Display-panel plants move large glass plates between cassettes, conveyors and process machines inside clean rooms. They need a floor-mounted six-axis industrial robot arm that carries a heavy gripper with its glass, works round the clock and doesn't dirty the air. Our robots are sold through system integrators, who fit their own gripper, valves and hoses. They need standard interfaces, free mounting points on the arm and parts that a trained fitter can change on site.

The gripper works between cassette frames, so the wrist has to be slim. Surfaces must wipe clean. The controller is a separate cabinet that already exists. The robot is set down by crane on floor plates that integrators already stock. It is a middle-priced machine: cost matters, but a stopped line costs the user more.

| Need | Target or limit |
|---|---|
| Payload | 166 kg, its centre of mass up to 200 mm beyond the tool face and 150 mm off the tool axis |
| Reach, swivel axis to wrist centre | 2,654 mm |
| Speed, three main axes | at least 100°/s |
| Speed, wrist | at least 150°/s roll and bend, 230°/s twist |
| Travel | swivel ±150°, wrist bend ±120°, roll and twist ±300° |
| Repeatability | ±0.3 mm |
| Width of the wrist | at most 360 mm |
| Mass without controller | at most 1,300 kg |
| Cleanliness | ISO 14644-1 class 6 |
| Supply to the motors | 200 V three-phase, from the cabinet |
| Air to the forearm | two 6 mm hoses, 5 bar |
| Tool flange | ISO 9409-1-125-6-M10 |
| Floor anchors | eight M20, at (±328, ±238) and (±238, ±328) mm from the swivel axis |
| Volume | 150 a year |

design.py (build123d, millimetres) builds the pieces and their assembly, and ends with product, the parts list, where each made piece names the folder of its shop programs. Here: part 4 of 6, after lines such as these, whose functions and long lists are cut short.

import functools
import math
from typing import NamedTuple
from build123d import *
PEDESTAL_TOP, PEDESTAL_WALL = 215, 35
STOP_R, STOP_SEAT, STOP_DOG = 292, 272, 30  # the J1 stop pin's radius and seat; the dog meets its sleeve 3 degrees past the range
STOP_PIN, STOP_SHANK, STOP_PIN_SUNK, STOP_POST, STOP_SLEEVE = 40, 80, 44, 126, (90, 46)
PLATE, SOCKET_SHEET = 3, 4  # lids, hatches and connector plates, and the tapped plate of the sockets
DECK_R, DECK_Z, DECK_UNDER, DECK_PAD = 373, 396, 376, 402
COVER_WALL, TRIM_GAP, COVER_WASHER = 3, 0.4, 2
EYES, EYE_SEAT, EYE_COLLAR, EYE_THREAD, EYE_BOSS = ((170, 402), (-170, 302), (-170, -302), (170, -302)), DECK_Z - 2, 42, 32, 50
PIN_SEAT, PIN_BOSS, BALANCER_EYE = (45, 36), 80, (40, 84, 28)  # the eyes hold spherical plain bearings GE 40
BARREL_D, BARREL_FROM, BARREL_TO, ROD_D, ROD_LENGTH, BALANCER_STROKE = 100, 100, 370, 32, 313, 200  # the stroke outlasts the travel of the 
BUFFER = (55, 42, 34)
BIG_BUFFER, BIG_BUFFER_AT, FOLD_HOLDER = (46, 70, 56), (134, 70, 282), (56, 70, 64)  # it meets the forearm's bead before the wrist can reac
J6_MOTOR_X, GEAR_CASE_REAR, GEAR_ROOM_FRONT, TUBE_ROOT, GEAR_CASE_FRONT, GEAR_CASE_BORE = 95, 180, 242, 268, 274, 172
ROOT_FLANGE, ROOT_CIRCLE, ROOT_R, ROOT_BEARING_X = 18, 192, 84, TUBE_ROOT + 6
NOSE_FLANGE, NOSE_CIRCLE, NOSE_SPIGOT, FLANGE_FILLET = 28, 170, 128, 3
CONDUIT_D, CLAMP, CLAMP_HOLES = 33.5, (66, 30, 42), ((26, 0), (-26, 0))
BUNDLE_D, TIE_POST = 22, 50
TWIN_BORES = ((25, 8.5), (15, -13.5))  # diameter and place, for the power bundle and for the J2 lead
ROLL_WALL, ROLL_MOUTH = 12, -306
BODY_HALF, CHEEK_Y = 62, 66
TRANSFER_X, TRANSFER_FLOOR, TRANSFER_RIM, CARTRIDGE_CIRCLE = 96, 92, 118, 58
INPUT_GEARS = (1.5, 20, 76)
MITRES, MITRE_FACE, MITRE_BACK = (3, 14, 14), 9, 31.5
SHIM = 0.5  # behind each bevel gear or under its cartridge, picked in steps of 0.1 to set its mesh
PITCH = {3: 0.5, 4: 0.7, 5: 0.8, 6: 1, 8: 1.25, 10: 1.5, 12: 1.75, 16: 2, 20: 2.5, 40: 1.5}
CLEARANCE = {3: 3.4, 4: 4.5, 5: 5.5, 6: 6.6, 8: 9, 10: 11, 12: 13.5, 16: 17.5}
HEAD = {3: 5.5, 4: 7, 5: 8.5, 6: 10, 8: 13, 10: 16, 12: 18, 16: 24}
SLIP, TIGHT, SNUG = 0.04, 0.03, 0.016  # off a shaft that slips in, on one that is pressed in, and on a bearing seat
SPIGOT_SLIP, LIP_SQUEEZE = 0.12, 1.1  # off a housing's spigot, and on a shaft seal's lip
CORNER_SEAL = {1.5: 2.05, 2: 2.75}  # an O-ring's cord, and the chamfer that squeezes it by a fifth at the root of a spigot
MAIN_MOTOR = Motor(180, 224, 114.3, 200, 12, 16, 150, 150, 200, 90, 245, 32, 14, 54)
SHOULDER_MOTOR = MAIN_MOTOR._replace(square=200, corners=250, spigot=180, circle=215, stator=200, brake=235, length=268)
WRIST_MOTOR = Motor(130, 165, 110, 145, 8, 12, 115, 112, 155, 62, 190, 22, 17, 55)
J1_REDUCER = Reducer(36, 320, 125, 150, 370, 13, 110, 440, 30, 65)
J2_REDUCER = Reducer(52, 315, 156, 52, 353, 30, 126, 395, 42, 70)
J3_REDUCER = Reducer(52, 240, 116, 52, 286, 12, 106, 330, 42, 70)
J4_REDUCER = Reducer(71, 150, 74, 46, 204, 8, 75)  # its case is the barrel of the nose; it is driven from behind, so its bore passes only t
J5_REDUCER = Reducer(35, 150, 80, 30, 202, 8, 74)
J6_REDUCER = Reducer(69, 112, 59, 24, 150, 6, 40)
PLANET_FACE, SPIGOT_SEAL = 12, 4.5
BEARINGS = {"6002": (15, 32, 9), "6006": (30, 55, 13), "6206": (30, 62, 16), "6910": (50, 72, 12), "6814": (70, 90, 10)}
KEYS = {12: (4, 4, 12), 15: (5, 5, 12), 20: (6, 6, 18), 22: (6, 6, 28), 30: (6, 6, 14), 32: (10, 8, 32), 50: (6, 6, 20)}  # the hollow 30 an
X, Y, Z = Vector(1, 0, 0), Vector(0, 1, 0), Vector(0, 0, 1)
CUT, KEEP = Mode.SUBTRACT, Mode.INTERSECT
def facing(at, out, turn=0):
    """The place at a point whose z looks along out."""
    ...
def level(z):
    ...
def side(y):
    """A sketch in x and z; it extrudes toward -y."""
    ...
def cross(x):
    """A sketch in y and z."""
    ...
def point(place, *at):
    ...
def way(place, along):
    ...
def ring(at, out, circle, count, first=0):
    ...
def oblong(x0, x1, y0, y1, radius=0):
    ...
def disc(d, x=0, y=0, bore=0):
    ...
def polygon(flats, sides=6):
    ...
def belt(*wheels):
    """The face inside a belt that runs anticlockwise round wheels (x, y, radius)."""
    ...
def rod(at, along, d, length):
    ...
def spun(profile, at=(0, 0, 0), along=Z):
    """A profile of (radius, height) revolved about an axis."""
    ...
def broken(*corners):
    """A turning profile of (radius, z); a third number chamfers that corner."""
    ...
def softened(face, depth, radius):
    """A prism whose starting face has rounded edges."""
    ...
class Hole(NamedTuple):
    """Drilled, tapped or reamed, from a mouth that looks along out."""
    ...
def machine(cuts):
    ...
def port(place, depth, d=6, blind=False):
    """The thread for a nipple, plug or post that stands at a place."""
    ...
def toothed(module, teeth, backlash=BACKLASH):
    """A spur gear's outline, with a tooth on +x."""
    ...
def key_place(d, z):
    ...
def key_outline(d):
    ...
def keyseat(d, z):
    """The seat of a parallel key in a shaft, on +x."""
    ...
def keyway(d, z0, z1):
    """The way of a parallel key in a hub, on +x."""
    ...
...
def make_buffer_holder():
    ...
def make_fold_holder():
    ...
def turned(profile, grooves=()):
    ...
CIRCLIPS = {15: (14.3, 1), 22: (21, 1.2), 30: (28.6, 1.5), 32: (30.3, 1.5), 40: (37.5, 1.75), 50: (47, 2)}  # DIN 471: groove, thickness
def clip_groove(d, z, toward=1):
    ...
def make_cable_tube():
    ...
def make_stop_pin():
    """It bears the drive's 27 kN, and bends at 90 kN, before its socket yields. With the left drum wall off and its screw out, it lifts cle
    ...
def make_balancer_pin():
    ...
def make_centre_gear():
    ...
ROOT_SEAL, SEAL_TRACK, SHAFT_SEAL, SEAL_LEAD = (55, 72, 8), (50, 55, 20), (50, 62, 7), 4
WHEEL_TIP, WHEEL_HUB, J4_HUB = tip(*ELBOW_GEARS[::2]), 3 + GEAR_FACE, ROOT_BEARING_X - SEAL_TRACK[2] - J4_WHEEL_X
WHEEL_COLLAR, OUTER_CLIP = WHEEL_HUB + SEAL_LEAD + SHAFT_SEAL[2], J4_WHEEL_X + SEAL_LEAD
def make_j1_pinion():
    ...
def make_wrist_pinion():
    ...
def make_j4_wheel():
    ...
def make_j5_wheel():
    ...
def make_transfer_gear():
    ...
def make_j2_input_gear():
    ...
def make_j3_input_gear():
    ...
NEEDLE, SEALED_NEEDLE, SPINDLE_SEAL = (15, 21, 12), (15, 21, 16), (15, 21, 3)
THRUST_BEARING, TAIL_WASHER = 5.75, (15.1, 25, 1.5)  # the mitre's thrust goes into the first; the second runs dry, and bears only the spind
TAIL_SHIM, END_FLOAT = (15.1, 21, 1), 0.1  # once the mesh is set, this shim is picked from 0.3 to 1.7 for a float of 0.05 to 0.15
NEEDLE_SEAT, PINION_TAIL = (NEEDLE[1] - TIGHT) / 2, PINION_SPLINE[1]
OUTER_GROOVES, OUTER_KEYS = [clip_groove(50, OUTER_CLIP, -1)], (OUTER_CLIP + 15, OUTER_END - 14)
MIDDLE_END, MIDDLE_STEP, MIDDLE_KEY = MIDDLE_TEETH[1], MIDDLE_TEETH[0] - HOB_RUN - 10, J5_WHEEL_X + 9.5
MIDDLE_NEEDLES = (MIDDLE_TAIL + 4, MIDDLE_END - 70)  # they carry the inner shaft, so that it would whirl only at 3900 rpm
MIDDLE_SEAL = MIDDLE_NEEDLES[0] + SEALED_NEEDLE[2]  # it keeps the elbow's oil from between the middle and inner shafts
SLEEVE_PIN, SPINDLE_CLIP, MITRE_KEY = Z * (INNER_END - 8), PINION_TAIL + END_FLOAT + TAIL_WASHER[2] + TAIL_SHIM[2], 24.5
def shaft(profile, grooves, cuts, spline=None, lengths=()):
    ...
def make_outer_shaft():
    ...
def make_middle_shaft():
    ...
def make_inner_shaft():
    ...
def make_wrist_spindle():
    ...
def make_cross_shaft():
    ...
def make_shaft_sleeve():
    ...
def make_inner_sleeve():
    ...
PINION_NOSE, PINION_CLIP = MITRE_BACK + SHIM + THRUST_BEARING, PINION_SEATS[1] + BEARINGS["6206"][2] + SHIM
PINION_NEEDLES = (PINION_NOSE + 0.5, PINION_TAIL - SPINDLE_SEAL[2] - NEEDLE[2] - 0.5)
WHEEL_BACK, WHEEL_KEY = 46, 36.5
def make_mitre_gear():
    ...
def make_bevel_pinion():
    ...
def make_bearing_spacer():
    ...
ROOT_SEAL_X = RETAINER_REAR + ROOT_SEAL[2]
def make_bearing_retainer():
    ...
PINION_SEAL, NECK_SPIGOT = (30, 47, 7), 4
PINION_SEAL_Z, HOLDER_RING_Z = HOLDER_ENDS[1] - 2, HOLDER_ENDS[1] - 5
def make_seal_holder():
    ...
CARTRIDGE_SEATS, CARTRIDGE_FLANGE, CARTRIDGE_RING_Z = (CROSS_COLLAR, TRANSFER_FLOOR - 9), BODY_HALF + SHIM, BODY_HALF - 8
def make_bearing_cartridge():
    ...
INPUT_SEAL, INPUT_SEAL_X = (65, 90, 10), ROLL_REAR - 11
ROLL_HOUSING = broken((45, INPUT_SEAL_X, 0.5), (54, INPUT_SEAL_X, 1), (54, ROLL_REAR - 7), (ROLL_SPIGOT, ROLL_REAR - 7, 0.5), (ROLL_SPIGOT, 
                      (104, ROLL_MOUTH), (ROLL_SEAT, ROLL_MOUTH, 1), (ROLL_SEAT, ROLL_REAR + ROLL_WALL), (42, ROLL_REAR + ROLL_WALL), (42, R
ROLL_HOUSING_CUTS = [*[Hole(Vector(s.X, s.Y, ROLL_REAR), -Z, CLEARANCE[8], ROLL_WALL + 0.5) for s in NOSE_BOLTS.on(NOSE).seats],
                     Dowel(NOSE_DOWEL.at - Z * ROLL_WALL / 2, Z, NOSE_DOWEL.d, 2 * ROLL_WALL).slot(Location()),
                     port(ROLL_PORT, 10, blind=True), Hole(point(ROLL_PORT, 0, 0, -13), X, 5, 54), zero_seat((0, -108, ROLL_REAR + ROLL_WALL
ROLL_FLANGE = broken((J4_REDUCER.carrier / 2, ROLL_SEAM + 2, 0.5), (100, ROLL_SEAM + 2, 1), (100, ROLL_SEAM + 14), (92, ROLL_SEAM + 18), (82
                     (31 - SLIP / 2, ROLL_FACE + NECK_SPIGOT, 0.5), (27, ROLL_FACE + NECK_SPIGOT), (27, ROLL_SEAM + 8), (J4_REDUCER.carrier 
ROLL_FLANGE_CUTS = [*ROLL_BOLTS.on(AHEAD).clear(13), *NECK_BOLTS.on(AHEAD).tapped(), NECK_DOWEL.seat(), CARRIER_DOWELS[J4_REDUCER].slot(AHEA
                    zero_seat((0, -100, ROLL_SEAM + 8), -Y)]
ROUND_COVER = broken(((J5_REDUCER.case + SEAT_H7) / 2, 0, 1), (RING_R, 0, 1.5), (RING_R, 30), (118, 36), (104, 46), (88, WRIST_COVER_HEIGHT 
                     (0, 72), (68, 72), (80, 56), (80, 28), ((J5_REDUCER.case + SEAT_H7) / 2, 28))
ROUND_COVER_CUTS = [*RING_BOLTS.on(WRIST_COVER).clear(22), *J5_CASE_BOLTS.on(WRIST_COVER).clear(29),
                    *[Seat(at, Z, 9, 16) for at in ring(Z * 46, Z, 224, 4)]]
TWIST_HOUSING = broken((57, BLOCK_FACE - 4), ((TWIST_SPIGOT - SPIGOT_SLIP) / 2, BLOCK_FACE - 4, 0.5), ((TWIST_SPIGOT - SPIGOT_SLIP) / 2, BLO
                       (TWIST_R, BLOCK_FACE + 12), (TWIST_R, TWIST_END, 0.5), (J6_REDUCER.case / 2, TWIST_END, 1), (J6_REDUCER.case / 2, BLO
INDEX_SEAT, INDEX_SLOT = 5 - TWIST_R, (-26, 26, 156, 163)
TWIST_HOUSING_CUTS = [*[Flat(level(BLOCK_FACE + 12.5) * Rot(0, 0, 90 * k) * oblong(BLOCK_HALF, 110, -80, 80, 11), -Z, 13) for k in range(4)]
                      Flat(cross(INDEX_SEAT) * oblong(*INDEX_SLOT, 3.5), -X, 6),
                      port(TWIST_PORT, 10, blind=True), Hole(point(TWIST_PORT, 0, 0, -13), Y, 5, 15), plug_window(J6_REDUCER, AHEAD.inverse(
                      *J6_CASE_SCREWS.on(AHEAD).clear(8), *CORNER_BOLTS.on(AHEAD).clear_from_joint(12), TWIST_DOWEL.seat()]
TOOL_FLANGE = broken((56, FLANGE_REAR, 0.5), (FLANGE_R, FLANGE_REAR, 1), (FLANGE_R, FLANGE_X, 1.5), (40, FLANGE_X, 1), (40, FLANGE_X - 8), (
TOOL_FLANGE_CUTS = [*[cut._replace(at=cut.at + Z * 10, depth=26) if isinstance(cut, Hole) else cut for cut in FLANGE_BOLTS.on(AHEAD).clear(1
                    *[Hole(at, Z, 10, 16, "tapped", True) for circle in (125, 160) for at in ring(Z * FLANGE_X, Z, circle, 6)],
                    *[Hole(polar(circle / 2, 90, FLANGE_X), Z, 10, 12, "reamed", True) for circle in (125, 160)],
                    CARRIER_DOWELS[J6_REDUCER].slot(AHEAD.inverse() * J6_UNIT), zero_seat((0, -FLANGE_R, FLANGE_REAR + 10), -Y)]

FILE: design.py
def make_roll_housing():
    return shaft(ROLL_HOUSING, (), ROLL_HOUSING_CUTS)


def make_roll_flange():
    return shaft(ROLL_FLANGE, (), ROLL_FLANGE_CUTS)


def make_wrist_cover():
    return shaft(ROUND_COVER, (), ROUND_COVER_CUTS)


def make_twist_housing():
    return shaft(TWIST_HOUSING, (), TWIST_HOUSING_CUTS)


def make_index_plate():
    return plate(cross(INDEX_SEAT - 2) * oblong(*inset(INDEX_SLOT, 0.3), 3.2), 2)


def make_tool_flange():
    return shaft(TOOL_FLANGE, (), TOOL_FLANGE_CUTS)


def make_battery_board():
    length, width, thickness = BOARD_SIZE
    pegs = [(CELL_X + 23.25 * hand, CELL_Y * row - 6 * hand) for row in BOTH for hand in BOTH]
    return plate(oblong(-length / 2, length / 2, -width / 2, width / 2), thickness, [Hole(Vector(x, y, thickness), Z, d, 3) for d, places in ((3.2, BOARD_HOLES), (2.6, pegs)) for x, y in places])


# ================================================================ bought units
def tube_of(bore, d, z0, z1):
    return spun([(bore / 2, z0), (d / 2, z0), (d / 2, z1), (bore / 2, z1)])


def rotor_core(motor, gap=0):
    """The shaft in its two bearings, with the magnets between them."""
    journal, core, end = motor.shaft / 2 + 4 + gap / 20, motor.square / 4 + gap, gap / 10
    return [(0, -motor.brake - 15 - gap), (6 + gap, -motor.brake - 15 - gap), (6 + gap, -motor.brake + 5 - gap), (journal, -motor.brake + 5 - gap), (journal, 15 - motor.stator - end),
            (core, 15 - motor.stator - end), (core, end - 24), (journal, end - 24), (journal, motor.shoulder), (0, motor.shoulder)]


def seal_cord(d, cord):
    """The middle radius of an O-ring that is squeezed by a sixth in a bore."""
    return d / 2 - cord / 3


def seal_groove(d, cord, z):
    add(tube_of(2 * seal_cord(d, cord) - cord, d + 1, z - cord * 0.65, z + cord * 0.65), mode=CUT)


def make_o_ring(d, cord):
    with BuildPart() as seal:
        Torus(seal_cord(d, cord), cord / 2)
    return seal.part


def face_groove(d, z):
    """It squeezes a cord of 2 by a fifth."""
    add(tube_of(d - 0.6, d + 4.6, z - 1.6, z + 1.6), mode=CUT)


@functools.cache
def make_face_ring(d):
    """The face that it seals on is z = 0, and its groove lies above."""
    with BuildPart() as seal:
        with Locations((0, 0, 0.8)):
            Torus(d / 2 + 1, 1)
    return seal.part


def make_corner_ring(d, cord):
    """It lies round the root of a spigot that stands on z = 0."""
    room = CORNER_SEAL[cord] * (1 - math.sqrt(0.5))
    with BuildPart() as seal:
        with Locations((0, 0, room)):
            Torus(d / 2 + room, cord / 2)
    return seal.part


def power_socket(motor):
    return facing((44, 0, -motor.brake - 16), -Z) if motor is WRIST_MOTOR else facing((motor.square / 2 + 10, 0, -175), X)


def encoder_socket(motor):
    return facing((0, 0, -motor.length - 10), -Z) if motor is WRIST_MOTOR else facing((56, 0, -228 if motor is MAIN_MOTOR else -248), X)


EYEBOLT_HOLES = STAY_SCREWS.on(J3_MOTOR).tapped()


def socket_thread(motor):
    return [] if motor is WRIST_MOTOR else [port(power_socket(motor), 18, 40)]


def socket_boss(motor):
    add(power_socket(motor) * rod(Vector(), -Z, 17 if motor is WRIST_MOTOR else 46, 30))
    machine(socket_thread(motor))
    add(power_socket(motor) * rod(Vector(), -Z, 16 if motor is WRIST_MOTOR else 30, 20))


def make_stator(motor):
    turn = 45 if motor is WRIST_MOTOR else 0
    with BuildPart() as stator:
        extrude(Rot(0, 0, turn) * oblong(*inset((0, 0, 0, 0), -motor.square / 2)), -motor.flange)
        extrude(disc(motor.corners), -motor.flange, mode=KEEP)
        extrude(polygon(motor.square - 4, 8), -motor.stator)
        add(spun(broken((0, 0), (motor.spigot / 2 - SLIP / 2, 0), (motor.spigot / 2 - SLIP / 2, 8, 0.5), (0, 8))))
        seal_groove(motor.spigot, 2, SPIGOT_SEAL)
        add(spun(rotor_core(motor, 1)), mode=CUT)
        machine([Hole(at, Z, CLEARANCE[motor.bolt], motor.flange) for at in ring(Vector(), Z, motor.circle, 4, 45 + turn)] + EYEBOLT_HOLES * (motor is MAIN_MOTOR))
        if motor is SHOULDER_MOTOR:
            socket_boss(motor)
    return stator.part


def make_brake(motor):
    with BuildPart() as brake:
        add(softened(level(-motor.brake) * disc(motor.brake_d), motor.brake - motor.stator, 1))
        if motor is not SHOULDER_MOTOR:
            socket_boss(motor)
        add(spun(rotor_core(motor, 1)), mode=CUT)
    return brake.part


def make_encoder(motor):
    with BuildPart() as encoder:
        add(softened(level(-motor.length) * disc(motor.encoder_d), motor.length - motor.brake, 5))
        add(encoder_socket(motor) * rod(Vector(), -Z, 14, 14))
        add(spun(rotor_core(motor, 1)), mode=CUT)
    return encoder.part


def motor_key(motor):
    return (motor.shoulder + motor.clip) / 2


ROTOR_HOLES = J2_GEAR_BOLT.on(J2_MOTOR).tapped()


def make_rotor(motor):
    with BuildPart() as rotor:
        turned(rotor_core(motor)[:-1] + broken((motor.shaft / 2, motor.shoulder), (motor.shaft / 2, motor.clip + 4, 0.5), (0, motor.clip + 4)), [clip_groove(motor.shaft, motor.clip)])
        machine([keyseat(motor.shaft, motor_key(motor))] + ROTOR_HOLES * (motor is not WRIST_MOTOR))
    return rotor.part


def spigot_radius(d):
    """A reducer's h7 spigot."""
    return (d - SLIP) / 2


def carrier_profile(unit, gap=0):
    r, z0, z1 = spigot_radius(unit.carrier) + gap, unit.case_from + 12 - gap, unit.case_to - 14 + gap
    eccentric, middle = centres(INPUT_GEARS) + 23 + gap, 5 + unit.planets() / 2
    discs = [(r + 4, middle - 5 + gap), (eccentric, middle - 5 + gap), (eccentric, middle + 5 - gap), (r + 4, middle + 5 - gap)] * (unit in (J2_REDUCER, J3_REDUCER))
    return [(0, -gap), (r, -gap), (r, z0), (r + 4, z0), *discs, (r + 4, z1), (r, z1), (r, unit.length + 20 * gap), (0, unit.length + 20 * gap)]


CASE_HOLES = {J1_REDUCER: J1_CASE_BOLTS.on(J1_UNIT).clear(), J2_REDUCER: J2_CASE_BOLTS.on(J2_CASE).clear(), J3_REDUCER: J3_CASE_BOLTS.on(J3_CASE).clear(),
              J4_REDUCER: [*NOSE_BOLTS.on(Pos(NOSE.position) * J4_UNIT).tapped(), NOSE_DOWEL.beyond(ROLL_WALL, 1).socket(J4_UNIT.inverse() * AHEAD)],
              J5_REDUCER: J5_CASE_BOLTS.on(J5_UNIT).tapped(), J6_REDUCER: J6_CASE_SCREWS.on(J6_UNIT).tapped()}

CARRIER_HOLES = {J1_REDUCER: J1_CARRIER_BOLTS.on(J1_UNIT).tapped(), J2_REDUCER: J2_CARRIER_BOLTS.on(J2_UNIT).tapped(), J3_REDUCER: J3_CARRIER_BOLTS.on(J3_UNIT).tapped(),
                 J4_REDUCER: ROLL_BOLTS.on(J4_UNIT).tapped(), J5_REDUCER: J5_CARRIER_BOLTS.on(J5_UNIT).clear(), J6_REDUCER: FLANGE_BOLTS.on(J6_UNIT).tapped()}


# O-rings in the faces, which keep the grease from the bolt holes
CARRIER_RINGS = {J1_REDUCER: 190, J2_REDUCER: 190, J3_REDUCER: 165, J4_REDUCER: 73, J5_REDUCER: 140}
CASE_RINGS = {J4_REDUCER: 154, J5_REDUCER: 165, J6_REDUCER: 120}


def o_ring_z(unit):
    return unit.flange_to + 10 if unit.flange else unit.case_from + {J4_REDUCER: 58, J5_REDUCER: 42, J6_REDUCER: 10}[unit]


def make_case(unit):
    with BuildPart() as case:
        turned(broken((0, unit.case_from), (spigot_radius(unit.case), unit.case_from, 1), (spigot_radius(unit.case), unit.case_to, 1), (0, unit.case_to)))
        if unit.flange:
            add(rod(Z * unit.flange_from, Z, unit.flange, unit.flange_to - unit.flange_from))
            machine([CASE_DOWELS[unit].seat()])
        else:
            machine(OUTLETS[unit].plugged(unit.case / 2))
        if unit is J5_REDUCER:  # its end plate steadies the input shaft, and has a window for each carrier bolt
            add(spun([(0, 90), (77, 90), (77, unit.case_to), (79.5, unit.case_to), (79.5, 94), (0, 94)]))
            add([rod(at, Z, 15, 5) for at in ring(Z * 90, Z, 128, 12, 15)] + [rod(Z * 90, Z, 20.1, 5)], mode=CUT)
        add([spun(carrier_profile(unit, 0.05)), rod(Z * unit.case_from, Z, unit.carrier + 16, 7)], mode=CUT)
        seal_groove(unit.case, 2, o_ring_z(unit))
        if unit in CASE_RINGS:
            face_groove(CASE_RINGS[unit], unit.case_to)
        machine(CASE_HOLES[unit])
    return case.part


def journal(d, z0, z1, gap=0):
    """A shaft with a collar that keeps it in its carrier."""
    r, middle = d / 2 - 0.05 + gap, (z0 + z1) / 2
    return spun([(0, z0), (r, z0), (r, middle - 5 - gap), (r + 2, middle - 5 - gap), (r + 2, middle + 5 + gap), (r, middle + 5 + gap), (r, z1), (0, z1)])


def make_carrier(unit):
    with BuildPart() as carrier:
        turned(broken(*[(*p, 1) if k == 1 else p for k, p in enumerate(carrier_profile(unit))]))
        if unit is J5_REDUCER:
            add(rod(Vector(), -Z, 104 - SLIP, 4))
        if unit is J4_REDUCER:
            add(rod(Vector(), Z, CARRIER_SEAL[1], CARRIER_SEAL_Z + CARRIER_SEAL[2]), mode=CUT)
        add(rod(Z * -5, Z, unit.bore, unit.length + 10), mode=CUT)
        if unit in (J2_REDUCER, J3_REDUCER):
            add([place * journal(40, 10, unit.planets(), 0.05) for place in CRANKS], mode=CUT)
        else:
            add(journal(unit.bore, unit.length - 50, unit.length, 0.05), mode=CUT)
        if unit in CARRIER_RINGS:
            face_groove(CARRIER_RINGS[unit], 0)
        machine([*CARRIER_HOLES[unit], CARRIER_DOWELS[unit].seat()])
        if unit.flange:
            machine([OUTLETS[unit].passage(-Z, unit.length + 1)])
    return carrier.part


def make_crank(unit):
    with BuildPart() as crank:
        add(journal(40, 10, unit.planets()))
        extrude(disc(50), 11, mode=CUT)
        extrude(level(unit.planets()) * toothed(*INPUT_GEARS[::2]), PLANET_FACE, dir=Z)
    return crank.part


J1_INPUT_HOLES = CENTRE_GEAR_SCREWS.on(J1_UNIT).tapped()
END_CAP = 7  # it shuts the J6 carrier's bore, through which an anvil backs the input shaft while its gear is pressed on
CARRIER_SEAL, CARRIER_SEAL_Z = (45, 60, 7), 14  # it keeps the J4 reducer's grease out of the hollow middle


def make_input(unit):
    with BuildPart() as piece:
        add(journal(unit.bore, unit.length - 50, unit.length))
        if unit is J1_REDUCER:
            add(rod(Z * unit.length, Z, unit.bore - SLIP, 6))
            add(rod(Vector(), Z, 112, 140), mode=CUT)
            machine(J1_INPUT_HOLES)
        elif unit is J4_REDUCER:
            hub, socket, end = unit.length + 1, unit.length + 6, unit.length + 36
            add(spun(broken((0, hub), (INPUT_SEAL[0] / 2, hub), (INPUT_SEAL[0] / 2, end, 2), (0, end))))
            add(spun(broken((0, CARRIER_SEAL_Z - 1), (CARRIER_SEAL[0] / 2, CARRIER_SEAL_Z - 1, 1), (CARRIER_SEAL[0] / 2, hub), (0, hub))))
            add([spun(broken((0, 0), (19, 0), (19, socket, 1), (25, socket), (25, end - 1), (26, end), (0, end))), keyway(50, socket, end)], mode=CUT)
        elif unit is J5_REDUCER:
            add([rod(Z * 31, -Z, 28, 31 + BODY_HALF - WHEEL_BACK - SHIM), rod(Vector(), -Z, 20, BODY_HALF - 27), rod(Z * unit.length, Z, 20, 14)])
            machine([keyseat(20, WHEEL_KEY - BODY_HALF)])
        else:
            apex = FLANGE_REAR + 4 - TRANSFER_X
            add([rod(Z * 50, Z, 20, apex - MITRE_BACK - SHIM - 50), rod(Z * 50, Z, 12 + SNUG, apex - 67)])
            machine([keyseat(12, apex - MITRE_KEY)])
    return piece.part


def make_lip_seal(bore, d, width):
    r = bore / 2
    with BuildPart() as seal:
        turned([(r + 1, 0), (d / 2, 0), (d / 2, width), (d / 2 - 2, width), (d / 2 - 2, 2), (r + 3, 2), (r + 2, width - 1), (r - LIP_SQUEEZE, width - 2)])
    return seal.part


def make_spindle_seal():
    bore, d, width = SPINDLE_SEAL
    with BuildPart() as seal:
        turned([(bore / 2 - 0.5, 0.5), (bore / 2 + 1, 0), (d / 2, 0), (d / 2, width), (bore / 2 + 0.5, width)])
    return seal.part


def make_end_cap():
    r = J6_REDUCER.bore / 2
    return shaft(broken((0, 0), (r, 0), (r, END_CAP, 0.7), (r - 2, END_CAP), (r - 2, 2), (0, 2)), (), ())


def make_main_seal(unit):
    return make_lip_seal(unit.carrier, unit.carrier + 16, 7)


def raceway(name, gap=0):
    bore, d, width = BEARINGS[name]
    r = bore / 2 + (d - bore) * 0.22 + gap
    return [(r, 0), (r, width * 0.3 - gap), (r + 1, width * 0.3 - gap), (r + 1, width * 0.7 + gap), (r, width * 0.7 + gap), (r, width)]


@functools.cache
def make_inner_ring(name):
    bore, _, width = BEARINGS[name]
    with BuildPart() as inner:
        turned(broken((bore / 2, 0, 0.5), *raceway(name), (bore / 2, width, 0.5)))
    return inner.part


@functools.cache
def make_outer_ring(name):
    _, d, width = BEARINGS[name]
    with BuildPart() as outer:
        turned(broken((d / 2, 0, 0.5), *raceway(name, 0.04), (d / 2, width, 0.5)))
    return outer.part


@functools.cache
def make_ring(bore, d, width):
    with BuildPart() as piece:
        turned(broken((bore / 2, 0), (d / 2, 0, 0.3), (d / 2, width, 0.3), (bore / 2, width)))
    return piece.part


@functools.cache
def make_washer(bore, d, thickness=SHIM):
    return plate(disc(d, bore=bore), thickness)


@functools.cache
def make_circlip(d):
    floor, thickness = CIRCLIPS[d]
    with BuildPart() as clip:
        extrude(disc(d * 1.1 + 5, bore=floor), thickness)
        extrude(oblong(-d, 0, -1.5, 1.5), thickness, mode=CUT)
    return clip.part


@functools.cache
def make_key(d):
    return plate(key_outline(d), KEYS[d][1])


SET_SCREW = 8
COUPLING_SCREW = facing((0, WRIST_MOTOR.shaft / 2 + SET_SCREW, J6_MOTOR_X + motor_key(WRIST_MOTOR)), Y)
COUPLING_HOLES = [port(COUPLING_SCREW, 9)]


def make_coupling():
    """It is set fast on the motor's shaft; the inner shaft's spline slides in it as the forearm warms."""
    start, step = J6_MOTOR_X + WRIST_MOTOR.shoulder, J6_MOTOR_X + WRIST_MOTOR.clip + 5
    with BuildPart() as coupling:
        turned(broken((11, start, 0.5), (19, start, 1), (19, MIDDLE_TAIL - 1, 1), (SMALL_SPLINE.bore(), MIDDLE_TAIL - 1, 1.5), (SMALL_SPLINE.bore(), step), (11, step)))
        add(keyway(22, start, step), mode=CUT)
        SMALL_SPLINE.broached(step, MIDDLE_TAIL)
        machine(COUPLING_HOLES)
    return coupling.part


@functools.cache
def make_screw(standard, d, length):
    head, height, key = (HEAD[d] / 2, d, 0.8 * d) if standard == "ISO4762" else (0.9 * d, 0.55 * d, 0.62 * d)
    crown = [(head, height * 0.9), (head - 0.1 * d, height)] if standard == "ISO4762" else [(head, height * 0.2), (head * 0.8, height * 0.7), (head * 0.5, height)]
    with BuildPart() as screw:
        turned([(0, -length), (d * 0.42, -length), (d / 2, d * 0.08 - length), (d / 2, 0), (head, 0), *crown, (0, height)])
        extrude(level(height) * polygon(key), -height * 0.6, mode=CUT)
    return screw.part


@functools.cache
def make_set_screw(d):
    with BuildPart() as screw:
        turned(broken((0, -SET_SCREW), (d / 2, -SET_SCREW, 1), (d / 2, 0, 0.5), (0, 0)))
        extrude(polygon(d / 2), -3.5, mode=CUT)
    return screw.part


@functools.cache
def make_clamp(*bores):  # its two halves are drawn as one
    length, width, height = CLAMP
    with BuildPart() as clamp:
        extrude(oblong(-length / 2, length / 2, -width / 2, width / 2, 6), height)
        add([*[rod((x, -width, height / 2), Y, d, 2 * width) for d, x in bores], *[rod((x, 0, 0), Z, CLEARANCE[6], height) for x, _ in CLAMP_HOLES]], mode=CUT)
    return clamp.part


def make_buffer(sizes):
    length, width, thickness = sizes
    with BuildPart() as buffer:
        add(softened(-(level(length) * oblong(1 - thickness / 2, thickness / 2 - 1, -width / 2, width / 2, 5)), length, 4))
        machine(BUFFER_SCREW.clear(length - BUFFER_SCREW.grip))
    return buffer.part


def make_stop_sleeve():
    (d, height), bore = STOP_SLEEVE, STOP_PIN / 2
    return shaft(broken((bore, 0, 2.5), (d / 2, 0, 1), (d / 2, height, 1), (bore, height)), (), ())


def make_eye_plug():
    """It closes the thread of a lifting eye, flush with the deck."""
    collar = DECK_Z - EYE_SEAT
    with BuildPart() as plug:
        turned(broken((0, -12), (10, -12, 1), (10, 0), (20, 0), (20, collar, 0.5), (0, collar)))
        extrude(level(collar) * polygon(8), -6, mode=CUT)
    return plug.part


def make_entry_cap():
    return shaft([(0, -14), (ENTRY_BORE / 2 - 1, -14), (ENTRY_BORE / 2, -11), (ENTRY_BORE / 2, 0), (22, 0), (20, 12, 8), (0, 12)], (), ())


def balancer_eye(shank):
    bore, d, width = BALANCER_EYE
    extrude(side(11) * belt((0, 0, d / 2), (0, shank - 20, 20)), 22)
    add(rod(-Y * width / 2, Y, bore + 8, width))
    add(rod(-Y * width / 2, Y, bore, width), mode=CUT)


def make_balancer_barrel():  # its piston and gas room are not drawn
    with BuildPart() as barrel:
        balancer_eye(BARREL_FROM + 22)
        turned([(0, BARREL_FROM), (BARREL_D / 2, BARREL_FROM, 10), (BARREL_D / 2, BARREL_TO, 6), (0, BARREL_TO)])
        add(rod(Z * (BARREL_FROM + 10), Z, ROD_D + 0.1, BARREL_TO), mode=CUT)
    return barrel.part


def make_balancer_rod():
    with BuildPart() as piston:
        balancer_eye(52)
        add(rod(Z * 43, Z, ROD_D, ROD_LENGTH - 43))
    return piston.part


@functools.cache
def make_post(d, flats, length, stud):
    with BuildPart() as post:
        extrude(polygon(flats), length)
        extrude(disc(d), -stud)
        extrude(level(length) * disc(d), -2.2 * d, mode=CUT)
    return post.part


def make_nipple():
    with BuildPart() as nipple:
        turned([(1, -5.5), (3, -5.5), (3, 3), (2.2, 5), (2.2, 6.5), (3.25, 8), (2.3, 10.5), (1, 10.5)])
        extrude(polygon(7) - disc(2), 3)
    return nipple.part


def make_union():
    """A push-in bulkhead union for 6 mm hose; its back nut is a piece of its own."""
    with BuildPart() as union:
        turned([(3, -20), (7, -20), (7, 5), (6, 5), (6, 18), (3, 18), (3, 3), (2, 3), (2, -5), (3, -5)])
        extrude(polygon(17) - disc(8), 5)
    return union.part


def make_union_plug():
    with BuildPart() as plug:
        turned(broken((0, -32), (4, -32, 0.5), (4, -22), (3, -22), (3, -5, 0.5), (0, -5)))
    return plug.part


def make_union_nut():
    return plate(polygon(17) - disc(14), -4)


def make_socket(name):
    length, place = SOCKETS[name]
    half = length / 2
    with BuildPart() as socket:
        extrude(oblong(-half - 5, half + 5, -21.5, 21.5, 4), 4)
        extrude(oblong(5 - half, half - 5, -21.5, 21.5, 4), 28)
        extrude(oblong(9.5 - half, half - 9.5, -17, 17, 2), -12)
        extrude(level(10) * oblong(8 - half, half - 8, -18.5, 18.5, 2), 18, mode=CUT)
        machine([Hole(Vector(x, y, 4), Z, CLEARANCE[4], 5) for x, y in quarters((half, 16))])
    return place * socket.part


J2_PLUG_LENGTH = 112


def make_motor_plug():
    with BuildPart() as plug:
        turned(broken((0, 0.5), (15.2, 0.5), (15.2, -16), (20, -16, 0.5), (20, 0), (23, 0, 1), (23, 24), (18, 26), (18, 50), (21, 50, 2), (21, 76, 2), (13, 76), (12, J2_PLUG_LENGTH), (0, J2_PLUG_LENGTH)))
        extrude(level(60) * oblong(-26, 26, -7, 7, 3), 12)
    return plug.part


# ================================================================ what the product's lists are made from
LINKS = {"base": Location(), "swivel": Location(), "arm": ARM, "forearm": FORE, "roll": WRIST, "bend": WRIST, "flange": WRIST}
# socket screws are class 12.9 and button screws 10.9; all go in with thread locker, and drain plugs and nipples with thread sealant
FASTENERS = {
    "base": {"J1 carrier bolt": [J1_CARRIER_BOLTS], "Floor cover screw": [FLOOR_COVER_SCREWS], "Drum bolt": repeated(DRUM_BOLT, DRUM_WALLS), "Clip screw": repeated(CLIP_SCREW, DRUM_CLIPS),
             "Box bolt": [BOX_BOLTS], "Lid screw": [LID_SCREWS], "Side plate screw": SIDE_PLATE_SCREWS, "Socket plate screw": [SOCKET_PLATE_SCREWS], "Socket screw": [SOCKET_SCREWS],
             "Earth screw": [EARTH_SCREW], "Earth bolt": [EARTH_BOLTS], "Bond screw": [BOND_SCREW], "Box clamp screw": [BOX_CLAMP_SCREWS], "Ledge clamp screw": [LEDGE_CLAMP_SCREWS],
             "Stop screw": [STOP_SCREW]},
    "J1 centre": {"Centre gear screw": [CENTRE_GEAR_SCREWS]},
    "swivel": {"J1 case bolt": [J1_CASE_BOLTS], "J1 motor bolt": [J1_MOTOR_BOLTS], "J2 carrier bolt": [J2_CARRIER_BOLTS], "J2 motor bolt": [J2_MOTOR_BOLTS], "Hatch screw": [HATCH_SCREWS],
               "Pad screw": [PAD_SCREWS], "Rating plate screw": [RATING_SCREWS], "Board screw": [BOARD_SCREWS], "Shelf screw": [SHELF_SCREWS], "Deck screw": [DECK_SCREWS], "Hood bracket screw": [HOOD_BRACKET_SCREWS],
               "Hood rear screw": [HOOD_REAR_SCREWS], "Hood top screw": [HOOD_TOP_SCREWS], "Gantry bolt": [GANTRY_BOLTS], "Gantry clamp screw": [GANTRY_CLAMP_SCREWS], "Foot bolt": [FOOT_BOLTS],
               "Conduit plate screw": [CONDUIT_PLATE_SCREWS], "Frame clamp screw": [FRAME_CLAMP_SCREWS], "Dome screw": DOME_SCREWS, "Striker bolt": repeated(STRIKER_BOLTS, STRIKERS),
               "Anchor pin screw": repeated(PIN_SCREW, [facing(ANCHOR, Y)])},
    "J2 rotor": {"J2 gear bolt": [J2_GEAR_BOLT]},
    "arm": {"J2 case bolt": [J2_CASE_BOLTS], "J3 case bolt": [J3_CASE_BOLTS], "Holder screw": repeated(HOLDER_SCREWS, HOLDERS), "Fold holder screw": repeated(BIG_HOLDER_SCREWS, [BIG_HOLDER]),
            "Buffer screw": repeated(BUFFER_SCREW, [*BUFFERS, BIG_BUFFER_PLACE]), "Arm cover screw": repeated(ARM_COVER_SCREWS, ARM_COVERS), "Arm clamp screw": [ARM_CLAMP_SCREWS],
            "Ramp screw": [RAMP_SCREWS], "Ramp clamp screw": [RAMP_CLAMP_SCREWS], "Crank pin screw": repeated(PIN_SCREW, [facing(CRANK, Y)])},
    "J3 rotor": {"J3 gear bolt": [J3_GEAR_BOLT]},
    "forearm": {"J3 carrier bolt": [J3_CARRIER_BOLTS], "J3 motor bolt": [J3_MOTOR_BOLTS], "Wrist motor bolt": [WRIST_MOTOR_BOLTS], "Retainer screw": [RETAINER_SCREWS], "Tube bolt": [TUBE_BOLTS], "Nose bolt": [NOSE_BOLTS],
                "Name plate screw": NAME_SCREWS, "Junction bolt": [JUNCTION_BOLTS], "Outrigger bolt": [OUTRIGGER_BOLTS], "Service plate screw": [SERVICE_SCREWS],
                "Junction screw": [JUNCTION_SCREWS], "Forearm clamp screw": FORE_CLAMP_SCREWS, "Stay screw": [STAY_SCREWS],
                "Shroud screw": [SHROUD_SCREWS], "Shroud back screw": [BACK_SCREWS], "Apron screw": [APRON_SCREW], "Cleat screw": CLEAT_SCREWS, "Roof screw": ROOF_SCREWS},
    "roll": {"Roll flange bolt": [ROLL_BOLTS], "Neck bolt": [NECK_BOLTS], "J5 carrier bolt": [J5_CARRIER_BOLTS], "Axle cartridge screw": repeated(CARTRIDGE_SCREWS, CARTRIDGES[:1])},
    "bend": {"Ring bolt": [RING_BOLTS], "J5 case bolt": [J5_CASE_BOLTS], "Front cartridge screw": repeated(CARTRIDGE_SCREWS, CARTRIDGES[1:]), "Transfer cover screw": [TRANSFER_SCREWS],
             "J6 case screw": [J6_CASE_SCREWS], "Corner bolt": [CORNER_BOLTS]},
    "flange": {"Flange bolt": [FLANGE_BOLTS]},
}
SETS = {name: (FORE if body == "J3 rotor" else LINKS.get(body, Location()), sets) for body, named in FASTENERS.items() for name, sets in named.items()}
WASHERS_OF = {name: name.rpartition(" ")[0] + " washer" for name, (_, sets) in SETS.items() if sets[0].washer}
FLIPPED = Rot(180, 0, 0)
MAIN_STATORS, MAIN_ROTORS = ([first, J2_MOTOR, FORE * J3_MOTOR] for first in (J1_MOTOR, J1_ROTOR))
MOTORS = {"J1": "Main {}-1", "J2": "Shoulder {}-1", "J3": "Main {}-2", "J4": "Wrist {}-1", "J5": "Wrist {}-2", "J6": "Wrist {}-3"}
WRIST_STATORS = [FORE * place for place in (J4_MOTOR, J5_MOTOR, J6_MOTOR)]
WRIST_ROTORS = [FORE * place for place in (J4_ROTOR, J5_ROTOR, SHAFTS * Pos(0, 0, J6_MOTOR_X))]
UNITS = {"J1": (J1_REDUCER, J1_UNIT, J1_UNIT), "J2": (J2_REDUCER, J2_UNIT, ARM * J2_CASE), "J3": (J3_REDUCER, FORE * J3_UNIT, ARM * J3_CASE),
         "J4": (J4_REDUCER, WRIST * J4_UNIT, WRIST * J4_UNIT), "J5": (J5_REDUCER, WRIST * J5_UNIT, WRIST * J5_UNIT), "J6": (J6_REDUCER, WRIST * J6_UNIT, WRIST * J6_UNIT)}
NIPPLES = [FRAME_PORT, *[ARM * p for p in ARM_GREASE], WRIST * AHEAD * ROLL_PORT]
OIL_PLUGS = [*[FORE * p for p in ELBOW_PORTS], *[WRIST * p for p in BEND_PORTS]]
DRAINS = [*[WRIST * p for p in BODY_PORTS], WRIST * AHEAD * TWIST_PORT]
OUTLET_PLUGS = [OUTLETS[unit].at((OUTLETS[unit].mouth if unit.flange else unit.case / 2) - 0.5, carrier) for unit, carrier, _ in UNITS.values()] + [ARM * place for place in HUB_PORTS]
CONDUIT_CLAMPS = [*FRAME_CLAMPS, *[ARM * p for p in ARM_CLAMPS], *[FORE * p for p in FORE_CLAMPS]]
BALANCER_PINS = [facing(ANCHOR, Y), ARM * facing(CRANK, Y)]

BARREL_EYE, ROD_EYE = (point(place, Z * BALANCER_EYE[2] / 2) for place in BALANCER_PINS)
BALANCER_WAY = (ROD_EYE - BARREL_EYE).normalized()


def along_forearm(x):
    return FORE * SHAFTS * Pos(0, 0, x)


def behind_wrist(distance):
    return WRIST * ASTERN * Pos(0, 0, distance)


def fitted(name):
    link, sets = SETS[name]
    return [screw for screws in sets for screw in screws.placed(link)]


def washers(name):
    link, (screws,) = SETS[name]
    return [link * facing(seat, -screws.out) * make_washer(*screws.washer) for seat in screws.seats]


def all_washers(name):
    return f"{WASHERS_OF[name]}-1..{len(copies(name))}"


def copies(text):
    """'Base, Key-2, Clip-1..6' as single copies; the name of a set of screws stands for all of them."""
    names = []
    for item in text.split(", "):
        name, _, numbers = item.rpartition("-") if item[-1].isdigit() and "-" in item else (item, "", "")
        first, _, last = (numbers or f"1..{sum(len(s.seats) for s in SETS[name][1]) if name in SETS else 1}").partition("..")
        names += [f"{name}-{k}" for k in range(int(first), int(last or first) + 1)]
    return names


def listed(vector):
    return [round(v, 4) for v in Vector(vector)]


def made(material, finish, *names):
    return {name: {"folder": name.lower().replace(" ", "_"), "material": material, "finish": finish} for name in names}


def bought(name, finish, grams, material="steel", threads=()):
    entry = {"bought": name, "finish": finish, "material": material, "grams": grams}
    if threads:
        entry["threads"] = [{"male": h.kind == "male", "d": h.d, "pitch": h.fine or PITCH.get(h.d, 1), "from": listed(h.at), "to": listed(h.at - h.out * h.depth)} for h in threads if h.kind in ("male", "tapped")]
    return entry


def stud(d, length):
    return Hole(Vector(), Z, d, length, "male")


def o_ring(bore, cord=2):
    return bought(f"O-ring {bore} x {cord} NBR", "black rubber", round(bore * cord ** 2 / 320, 1), "rubber NBR")


def lip_seal(bore, d, width, rubber="NBR"):
    return bought(f"radial shaft seal {bore}x{d}x{width}", "black rubber", (d * d - bore * bore) * width // 700, f"rubber {rubber}")


def motor_pieces(kind, name, grams, stator_holes=(), rotor_holes=(), socket=()):
    parts = (("stator", "black paint", stator_holes), ("rotor", "steel", rotor_holes), ("brake", "black paint", socket), ("encoder", "black plastic", ()))
    return {f"{kind} {part}": bought(name, finish, g, threads=holes) for (part, finish, holes), g in zip(parts, grams)}


def reducer_pieces(axis, name, grams, finish="steel"):
    unit = UNITS[axis][0]
    drive, outlet = "crank" if axis in ("J2", "J3") else "input", [] if unit.flange else OUTLETS[unit].plugged(unit.case / 2)
    return {f"{axis} case": bought(name, finish, grams[0], threads=CASE_HOLES[unit] + outlet), f"{axis} carrier": bought(name, "steel", grams[1], threads=CARRIER_HOLES[unit]),
            f"{axis} {drive}": bought(name, "steel", grams[2], threads=J1_INPUT_HOLES * (axis == "J1")), f"{axis} main seal": bought(name, "black rubber", unit.carrier // 3, "rubber NBR"),
            f"{axis} O-ring": o_ring(unit.case - 4),
            **{f"{axis} {part} O-ring": o_ring(rings[unit]) for part, rings in (("carrier", CARRIER_RINGS), ("case", CASE_RINGS)) if unit in rings}}


def bearing_pieces(name, grams):
    return {f"Bearing {name} {ring_name}": bought(f"deep-groove ball bearing {name} 2RS", "steel", grams // 2) for ring_name in ("inner ring", "outer ring")}


def hinge(name, on, place, span=None, moves=None):
    return {"name": name, "type": "hinge", "on": on, "moves": moves or name, "at": listed(place.position), "axis": listed(way(place, Z)), **({"range": span} if span else {})}


def couple(follows, drive, ratio, between, unit=False):
    return {"follows": follows, "drive": drive, "ratio": ratio, "between": copies(between), **({"unit": True} if unit else {})}


def put(text, out=None, travel=300):
    return [{"put": copies(text) if text[0] != "@" else [text], **({"from": listed(out), "travel": travel} if out is not None else {})}]


def bolt(name, travel=300):
    """A set's washers, then one step for each way that its screws look."""
    (link, sets), names = SETS[name], iter(copies(name))
    first = put(all_washers(name), way(link, sets[0].out), travel) if name in WASHERS_OF else []
    return first + [{"put": [next(names) for _ in screws.seats], "from": listed(way(link, screws.out)), "travel": travel} for screws in sets]


def lead(text, *moves):
    return [{**put(text)[0], "path": [listed(move) for move in moves]}]


def bolt_round(name):
    """A ring of bolts, and any washers, that come in from the side, between two flanges."""
    link, (screws,) = SETS[name]
    middle = sum(screws.seats, Vector()) / len(screws.seats)
    return sum([lead(f"{piece}-{k}", screws.out * (screws.length + 2), (seat - middle) * 3) for k, seat in enumerate(screws.seats, 1) for piece in (WASHERS_OF.get(name), name) if piece], [])


def group(name, *steps):
    return [{"group": name, "steps": sum(steps, [])}]


def motor_group(axis, kind, k, rotor, *steps):
    parts = ", ".join(MOTORS[axis].format(part) for part in ("stator", "rotor", "brake", "encoder"))
    return group(f"{axis} motor", put(parts), put(MOTORS[axis].format("O-ring"), way(rotor, Z)), put(f"{kind} key-{k}", way(rotor, X)), *steps)


def reducer_group(axis, *steps):
    drive, (unit, _, case) = "crank-1..3" if axis in ("J2", "J3") else "input", UNITS[axis]
    faces = [put(f"{axis} {part} O-ring-1", way(case, out)) for part, rings, out in (("carrier", CARRIER_RINGS, -Z), ("case", CASE_RINGS, Z)) if unit in rings]
    faces += [put(f"{axis} dowel-{k}", way(case, out)) for k, dowels, out in ((1, CARRIER_DOWELS, -Z), (2, CASE_DOWELS, Z)) if unit in dowels]
    parts = f"{axis} case, {axis} carrier, {axis} {drive}, {axis} main seal" + ", J4 carrier seal" * (unit is J4_REDUCER)
    return group(f"{axis} reducer", put(parts), put(f"{axis} O-ring-1", way(case, Z)), *faces, [] if unit.flange else outlet_plug(int(axis[1])), *steps)


def outlet_plug(k):
    return put(f"Outlet plug-{k}", way(OUTLET_PLUGS[k - 1], Z), 400)


def plugs(name, places, *numbers):
    return sum([put(f"{name}-{k}", way(places[k - 1], Z), 400) for k in numbers], [])


def bearing(name, k, out, travel=300):
    return put(f"Bearing {name} inner ring-{k}, Bearing {name} outer ring-{k}", out, travel)


def cartridge_group(k):
    key = way(CROSS_SHAFTS[k - 1], X)
    return group(f"cartridge {k}", put(f"Cross shaft-{k}"), put(f"Mitre key-{k + 1}", key), put(f"Mitre gear-{k + 1}", -Y), bearing("6002", 2 * k - 1, Y), put(f"Cross spacer-{k}", Y),
                 put(f"Bearing cartridge-{k}", Y), bearing("6002", 2 * k, Y), put(f"Shaft key-{k}", key), put(f"Cross shim-{k}", -Y), put(f"Cartridge O-ring-{k}", -Y))


if __name__ == "__main__":
    drum_wall, drum_clip, striker, buffer_holder, arm_cover, cleat = make_drum_wall(), make_drum_clip(), make_striker(), make_buffer_holder(), make_arm_cover(), make_shroud_cleat()
    clamp_plate, wrist_pinion, mitre_gear, cross_shaft, transfer_gear = make_clamp_plate(), make_wrist_pinion(), make_mitre_gear(), make_cross_shaft(), make_transfer_gear()
    cartridge, buffer, nipple, union, union_nut = make_bearing_cartridge(), make_buffer(BUFFER), make_nipple(), make_union(), make_union_nut()
    j2_crank, j3_crank = make_crank(J2_REDUCER), make_crank(J3_REDUCER)
    main_stator, main_rotor, main_brake, main_encoder = (make(MAIN_MOTOR) for make in (make_stator, make_rotor, make_brake, make_encoder))
    wrist_stator, wrist_rotor, wrist_brake, wrist_encoder = (make(WRIST_MOTOR) for make in (make_stator, make_rotor, make_brake, make_encoder))
    main_o_ring, wrist_o_ring, set_screw, union_plug = make_o_ring(MAIN_MOTOR.spigot, 2), make_o_ring(WRIST_MOTOR.spigot, 2), make_set_screw(6), make_union_plug()
    cross_shafts = [WRIST * place for place in CROSS_SHAFTS]
    mitres = [behind_wrist(0), *cross_shafts, WRIST * J6_MITRE]
    seats_6002 = [place * Pos(0, 0, z) for place in cross_shafts for z in CARTRIDGE_SEATS]
    seats_6006 = [along_forearm(J5_WHEEL_X - 13), behind_wrist(PINION_SEATS[0])]
    unions = [*BOX_UNIONS, *[FORE * place for place in FORE_UNIONS]]
    cover_washers = [link * facing(seat, -screws.out) for link, (screws,) in map(SETS.get, ("Hood rear screw", "Hood top screw", "Shroud screw")) for seat in screws.seats]
    assembly = Compound(children=[
        Location() * make_base(),  # Base-1
        Location() * make_floor_cover(),  # Floor cover-1
        *[place * drum_wall for place in DRUM_WALLS],  # Drum wall
        *[place * drum_clip for place in DRUM_CLIPS],  # Drum clip
        Pos(0, 0, PEDESTAL_TOP - PEDESTAL_WALL) * make_cable_tube(),  # Cable tube-1
        Pos(-STOP_R, 0, STOP_SEAT) * make_stop_pin(),  # Stop pin-1
        Pos(-STOP_R, 0, STOP_SEAT) * make_stop_sleeve(),  # Stop sleeve-1
        Pos(-STOP_R, 0, STOP_SEAT + STOP_SLEEVE[1]) * make_circlip(STOP_PIN),  # Pin circlip-1
        Location() * make_connector_box(),  # Connector box-1
        facing(EARTH_POINT, -X) * make_ring(6.4, 11, LOCK_WASHER),  # Earth lock washer-1
        Location() * make_box_lid(),  # Box lid-1
        Location() * make_air_plate(),  # Air plate-1
        Location() * make_spare_plate(),  # Spare plate-1
        Location() * make_socket_plate(),  # Socket plate-1
        make_socket("Main socket"),  # Main socket-1
        make_socket("Shoulder socket"),  # Shoulder socket-1
        make_socket("Signal socket"),  # Signal socket-1
        *[place * union for place in unions],  # Air union
        *[place * Pos(0, 0, -wall) * union_nut for place, wall in zip(unions, [PLATE] * len(BOX_UNIONS) + [SERVICE_SHEET] * len(FORE_UNIONS))],  # Union nut
        *[unions[k - 1] * union_plug for k in SPARE_UNIONS],  # Union plug
        J1_UNIT * make_carrier(J1_REDUCER),  # J1 carrier-1
        J1_UNIT * make_face_ring(CARRIER_RINGS[J1_REDUCER]),  # J1 carrier O-ring-1
        J1_UNIT * make_case(J1_REDUCER),  # J1 case-1
        *[dowels[J1_REDUCER].placed(J1_UNIT) for dowels in (CARRIER_DOWELS, CASE_DOWELS)],  # J1 dowel
        J1_UNIT * make_input(J1_REDUCER),  # J1 input-1
        J1_UNIT * Pos(0, 0, J1_REDUCER.case_from) * make_main_seal(J1_REDUCER),  # J1 main seal-1
        J1_UNIT * Pos(0, 0, o_ring_z(J1_REDUCER)) * make_o_ring(J1_REDUCER.case, 2),  # J1 O-ring-1
        CENTRE_GEAR * make_centre_gear(),  # Centre gear-1
        J1_ROTOR * make_j1_pinion(),  # J1 pinion-1
        J1_ROTOR * Pos(0, 0, MAIN_MOTOR.clip) * make_circlip(MAIN_MOTOR.shaft),  # Main circlip-1
        Pos(0, 0, DECK_PAD) * FLIPPED * make_lip_seal(100, 120, 12),  # Tube seal-1
        Location() * make_swivel_frame(),  # Swivel frame-1
        *[Pos(x, y, EYE_SEAT) * make_eye_plug() for x, y in EYES],  # Eye plug
        *[place * make_balancer_pin() for place in BALANCER_PINS],  # Balancer pin
        *[place * Pos(0, 0, BALANCER_EYE[2]) * make_circlip(BALANCER_EYE[0]) for place in BALANCER_PINS],  # Pin circlip
        facing(BARREL_EYE, BALANCER_WAY) * make_balancer_barrel(),  # Balancer barrel-1
        facing(ROD_EYE, -BALANCER_WAY) * make_balancer_rod(),  # Balancer rod-1
        *[place * main_stator for place in MAIN_STATORS[::2]],  # Main stator
        *[place * main_brake for place in MAIN_STATORS[::2]],  # Main brake
        *[place * main_encoder for place in MAIN_STATORS[::2]],  # Main encoder
        *[place * Pos(0, 0, SPIGOT_SEAL) * main_o_ring for place in MAIN_STATORS[::2]],  # Main O-ring
        J2_MOTOR * Pos(0, 0, SPIGOT_SEAL) * make_o_ring(SHOULDER_MOTOR.spigot, 2),  # Shoulder O-ring-1
        *[place * main_rotor for place in MAIN_ROTORS[::2]],  # Main rotor
        J2_MOTOR * make_stator(SHOULDER_MOTOR),  # Shoulder stator-1
        J2_MOTOR * make_brake(SHOULDER_MOTOR),  # Shoulder brake-1
        J2_MOTOR * make_encoder(SHOULDER_MOTOR),  # Shoulder encoder-1
        J2_MOTOR * make_rotor(SHOULDER_MOTOR),  # Shoulder rotor-1
        *[place * key_place(MAIN_MOTOR.shaft, motor_key(MAIN_MOTOR)) * make_key(MAIN_MOTOR.shaft) for place in MAIN_ROTORS],  # Main key
        MAIN_ROTORS[1] * make_j2_input_gear(),  # J2 input gear-1
        MAIN_ROTORS[2] * make_j3_input_gear(),  # J3 input gear-1
        J2_MOTOR * power_socket(SHOULDER_MOTOR) * make_motor_plug(),  # J2 motor plug-1
        Location() * make_hatch(),  # Hatch-1
        Location() * make_rating_plate(),  # Rating plate-1
        Pos(ENTRY_CAP) * make_entry_cap(),  # Entry cap-1
        BOARD * make_battery_board(),  # Battery board-1
        *[BOARD * Pos(x, y, -BOARD_STANDOFF) * make_post(3, 5.5, BOARD_STANDOFF, 6) for x, y in BOARD_HOLES],  # Board standoff
        Location() * make_hood_shelf(),  # Hood shelf-1
        Location() * make_hood_bracket(),  # Hood bracket-1
        Location() * make_gantry(),  # Gantry-1
        *[Pos(x, y, GANTRY_TOP) * make_ring(6.4, 14, 5) for x, y, _ in HOOD_TOP_SCREWS.seats],  # Hood spacer
        *[place * make_ring(6.4, 16, COVER_WASHER) for place in cover_washers],  # Cover washer
        HOOD * make_right_hood(),  # Right hood-1
        HOOD * make_left_hood(),  # Left hood-1
        Pos(SHOULDER) * make_shoulder_dome(),  # Shoulder dome-1
        *[place * striker for place in STRIKERS],  # Striker
        Location() * make_conduit_foot(),  # Conduit foot-1
        Location() * make_conduit_plate(),  # Conduit plate-1
        *[place * make_clamp(*TWIN_BORES) for place in J1_CLAMPS.values()],  # Twin clamp
        *[place * Pos(0, 0, CLAMP[2]) * make_clamp((BUNDLE_D, 0)) for place in J1_CLAMPS.values()],  # Bundle clamp
        *[place * Pos(0, 0, tier * CLAMP[2]) * make_clamp((CONDUIT_D, 0)) for place in CONDUIT_CLAMPS for tier in (0, 1)],  # Conduit clamp
        *[place * clamp_plate for place in (GANTRY_CLAMP, *FRAME_CLAMPS, LEDGE_CLAMP)],  # Clamp plate
        *[place * make_post(6, 10, TIE_POST, 10) for place in (*FRAME_POSTS, *[FORE * p for p in FORE_POSTS])],  # Tie post
        J2_UNIT * make_carrier(J2_REDUCER),  # J2 carrier-1
        J2_UNIT * make_face_ring(CARRIER_RINGS[J2_REDUCER]),  # J2 carrier O-ring-1
        ARM * J2_CASE * make_case(J2_REDUCER),  # J2 case-1
        CARRIER_DOWELS[J2_REDUCER].placed(J2_UNIT),  # J2 dowel-1
        CASE_DOWELS[J2_REDUCER].placed(ARM * J2_CASE),  # J2 dowel-2
        *[J2_UNIT * place * j2_crank for place in CRANKS],  # J2 crank
        ARM * J2_CASE * Pos(0, 0, J2_REDUCER.case_from) * make_main_seal(J2_REDUCER),  # J2 main seal-1
        ARM * J2_CASE * Pos(0, 0, o_ring_z(J2_REDUCER)) * make_o_ring(J2_REDUCER.case, 2),  # J2 O-ring-1
        ARM * make_lower_arm(),  # Lower arm-1
        *[ARM * place * arm_cover for place in ARM_COVERS],  # Arm cover
        ARM * ARM_COVERS[1] * make_conduit_ramp(),  # Conduit ramp-1
        *[ARM * place * buffer_holder for place in HOLDERS],  # Buffer holder
        *[ARM * place * buffer for place in BUFFERS],  # Buffer
        ARM * BIG_HOLDER * make_fold_holder(),  # Fold holder-1
        ARM * BIG_BUFFER_PLACE * make_buffer(BIG_BUFFER),  # Fold buffer-1
        FORE * J3_UNIT * make_carrier(J3_REDUCER),  # J3 carrier-1
        FORE * J3_UNIT * make_face_ring(CARRIER_RINGS[J3_REDUCER]),  # J3 carrier O-ring-1
        ARM * J3_CASE * make_case(J3_REDUCER),  # J3 case-1
        CARRIER_DOWELS[J3_REDUCER].placed(FORE * J3_UNIT),  # J3 dowel-1
        CASE_DOWELS[J3_REDUCER].placed(ARM * J3_CASE),  # J3 dowel-2
        *[FORE * J3_UNIT * place * j3_crank for place in CRANKS],  # J3 crank
        ARM * J3_CASE * Pos(0, 0, J3_REDUCER.case_from) * make_main_seal(J3_REDUCER),  # J3 main seal-1
        ARM * J3_CASE * Pos(0, 0, o_ring_z(J3_REDUCER)) * make_o_ring(J3_REDUCER.case, 2),  # J3 O-ring-1
        FORE * make_elbow_housing(),  # Elbow housing-1
        FORE * make_forearm_tube(),  # Forearm tube-1
        along_forearm(GEAR_CASE_FRONT) * FLIPPED * make_corner_ring(GEAR_CASE_BORE, 2),  # Root O-ring-1
        ROOT_DOWEL.placed(FORE),  # Root dowel-1
        along_forearm(0) * make_bearing_retainer(),  # Bearing retainer-1
        along_forearm(TUBE_ROOT) * make_corner_ring(72, 1.5),  # Retainer O-ring-1
        along_forearm(ROOT_SEAL_X) * FLIPPED * make_lip_seal(*ROOT_SEAL),  # Root seal-1
        along_forearm(J4_WHEEL_X + J4_HUB) * make_ring(*SEAL_TRACK),  # Seal track-1
        FORE * NAME_PLATE * make_name_plate(),  # Name plate-1
        FORE * make_junction_bracket(),  # Junction bracket-1
        FORE * make_service_plate(),  # Service plate-1
        FORE * make_outrigger(),  # Outrigger-1
        FORE * make_shroud_apron(),  # Shroud apron-1
        FORE * make_elbow_shroud(),  # Elbow shroud-1
        FORE * make_shroud_back(),  # Shroud back-1
        FORE * make_shroud_stay(),  # Shroud stay-1
        *[FORE * place * cleat for place in CLEATS],  # Shroud cleat
        *[place * wrist_stator for place in WRIST_STATORS],  # Wrist stator
        *[place * wrist_brake for place in WRIST_STATORS],  # Wrist brake
        *[place * wrist_encoder for place in WRIST_STATORS],  # Wrist encoder
        *[place * Pos(0, 0, SPIGOT_SEAL) * wrist_o_ring for place in WRIST_STATORS],  # Wrist O-ring
        *[place * wrist_rotor for place in WRIST_ROTORS],  # Wrist rotor
        *[place * key_place(WRIST_MOTOR.shaft, motor_key(WRIST_MOTOR)) * make_key(WRIST_MOTOR.shaft) for place in WRIST_ROTORS],  # Wrist key
        WRIST_ROTORS[0] * wrist_pinion,  # Wrist pinion-1
        WRIST_ROTORS[1] * Pos(0, 0, WRIST_MOTOR.shoulder + WRIST_MOTOR.clip) * FLIPPED * wrist_pinion,  # Wrist pinion-2
        *[place * Pos(0, 0, WRIST_MOTOR.clip) * make_circlip(WRIST_MOTOR.shaft) for place in WRIST_ROTORS[:2]],  # Wrist circlip
        along_forearm(0) * make_outer_shaft(),  # Outer shaft-1
        along_forearm(J4_WHEEL_X + J4_HUB) * FLIPPED * make_j4_wheel(),  # J4 wheel-1
        *[along_forearm(0) * key_place(50, z) * make_key(50) for z in OUTER_KEYS],  # Outer key
        along_forearm(OUTER_CLIP - CIRCLIPS[50][1]) * make_circlip(50),  # Outer circlip-1
        along_forearm(ROOT_BEARING_X) * make_inner_ring("6910"),  # Bearing 6910 inner ring-1
        along_forearm(ROOT_BEARING_X) * make_outer_ring("6910"),  # Bearing 6910 outer ring-1
        along_forearm(0) * make_middle_shaft(),  # Middle shaft-1
        along_forearm(J5_WHEEL_X) * make_j5_wheel(),  # J5 wheel-1
        along_forearm(0) * key_place(30, MIDDLE_KEY) * make_key(30),  # Middle key-1
        along_forearm(J5_WHEEL_X + WHEEL_HUB + SEAL_LEAD) * make_lip_seal(*SHAFT_SEAL),  # Shaft seal-1
        *[along_forearm(x) * make_ring(SEALED_NEEDLE[0] + 0.06, *SEALED_NEEDLE[1:]) for x in MIDDLE_NEEDLES],  # Sealed needle bearing
        *[behind_wrist(z - SHIM) * make_washer(30.1, 42) for z in (PINION_SEATS[1], PINION_CLIP)],  # Pinion shim
        *[place * make_circlip(30) for place in (along_forearm(J5_WHEEL_X - 13 - CIRCLIPS[30][1]), behind_wrist(PINION_CLIP))],  # Middle circlip
        *[place * make_inner_ring("6006") for place in seats_6006],  # Bearing 6006 inner ring
        *[place * make_outer_ring("6006") for place in seats_6006],  # Bearing 6006 outer ring
        behind_wrist(PINION_SEATS[1]) * make_inner_ring("6206"),  # Bearing 6206 inner ring-1
        behind_wrist(PINION_SEATS[1]) * make_outer_ring("6206"),  # Bearing 6206 outer ring-1
        behind_wrist(0) * make_shaft_sleeve(),  # Shaft sleeve-1
        behind_wrist(0) * make_bevel_pinion(),  # Bevel pinion-1
        behind_wrist(0) * make_bearing_spacer(),  # Bearing spacer-1
        behind_wrist(0) * make_seal_holder(),  # Seal holder-1
        behind_wrist(HOLDER_RING_Z) * make_o_ring(62, 2),  # Holder O-ring-1
        behind_wrist(PINION_SEAL_Z) * FLIPPED * make_lip_seal(*PINION_SEAL),  # Pinion seal-1
        *[behind_wrist(z) * make_ring(NEEDLE[0] + 0.06, *NEEDLE[1:]) for z in PINION_NEEDLES],  # Needle bearing
        behind_wrist(PINION_NEEDLES[1] + NEEDLE[2]) * make_spindle_seal(),  # Spindle seal-1
        along_forearm(MIDDLE_SEAL) * make_spindle_seal(),  # Spindle seal-2
        along_forearm(0) * make_inner_shaft(),  # Inner shaft-1
        along_forearm(0) * make_wrist_spindle(),  # Wrist spindle-1
        along_forearm(0) * make_inner_sleeve(),  # Inner sleeve-1
        along_forearm(0) * facing(SLEEVE_PIN - X * 10, X) * make_ring(0, 3, 20),  # Sleeve pin-1
        along_forearm(0) * make_coupling(),  # Coupling-1
        along_forearm(0) * COUPLING_SCREW * set_screw,  # Coupling screw-1
        behind_wrist(PINION_TAIL + END_FLOAT) * make_washer(*TAIL_WASHER),  # Tail washer-1
        behind_wrist(SPINDLE_CLIP - TAIL_SHIM[2]) * make_washer(*TAIL_SHIM),  # Tail shim-1
        behind_wrist(SPINDLE_CLIP) * make_circlip(15),  # Shaft circlip-1
        behind_wrist(MITRE_BACK) * make_washer(15.1, 28),  # Spindle shim-1
        behind_wrist(MITRE_BACK + SHIM) * make_ring(15.06, 28, THRUST_BEARING),  # Thrust bearing-1
        WRIST * AHEAD * make_roll_housing(),  # Roll housing-1
        along_forearm(TUBE_END) * FLIPPED * make_corner_ring(NOSE_SPIGOT, 1.5),  # Nose O-ring-1
        NOSE_DOWEL.placed(WRIST * AHEAD),  # Nose dowel-1
        WRIST * J4_UNIT * make_case(J4_REDUCER),  # J4 case-1
        WRIST * J4_UNIT * make_carrier(J4_REDUCER),  # J4 carrier-1
        CARRIER_DOWELS[J4_REDUCER].placed(WRIST * J4_UNIT),  # J4 dowel-1
        WRIST * J4_UNIT * make_face_ring(CARRIER_RINGS[J4_REDUCER]),  # J4 carrier O-ring-1
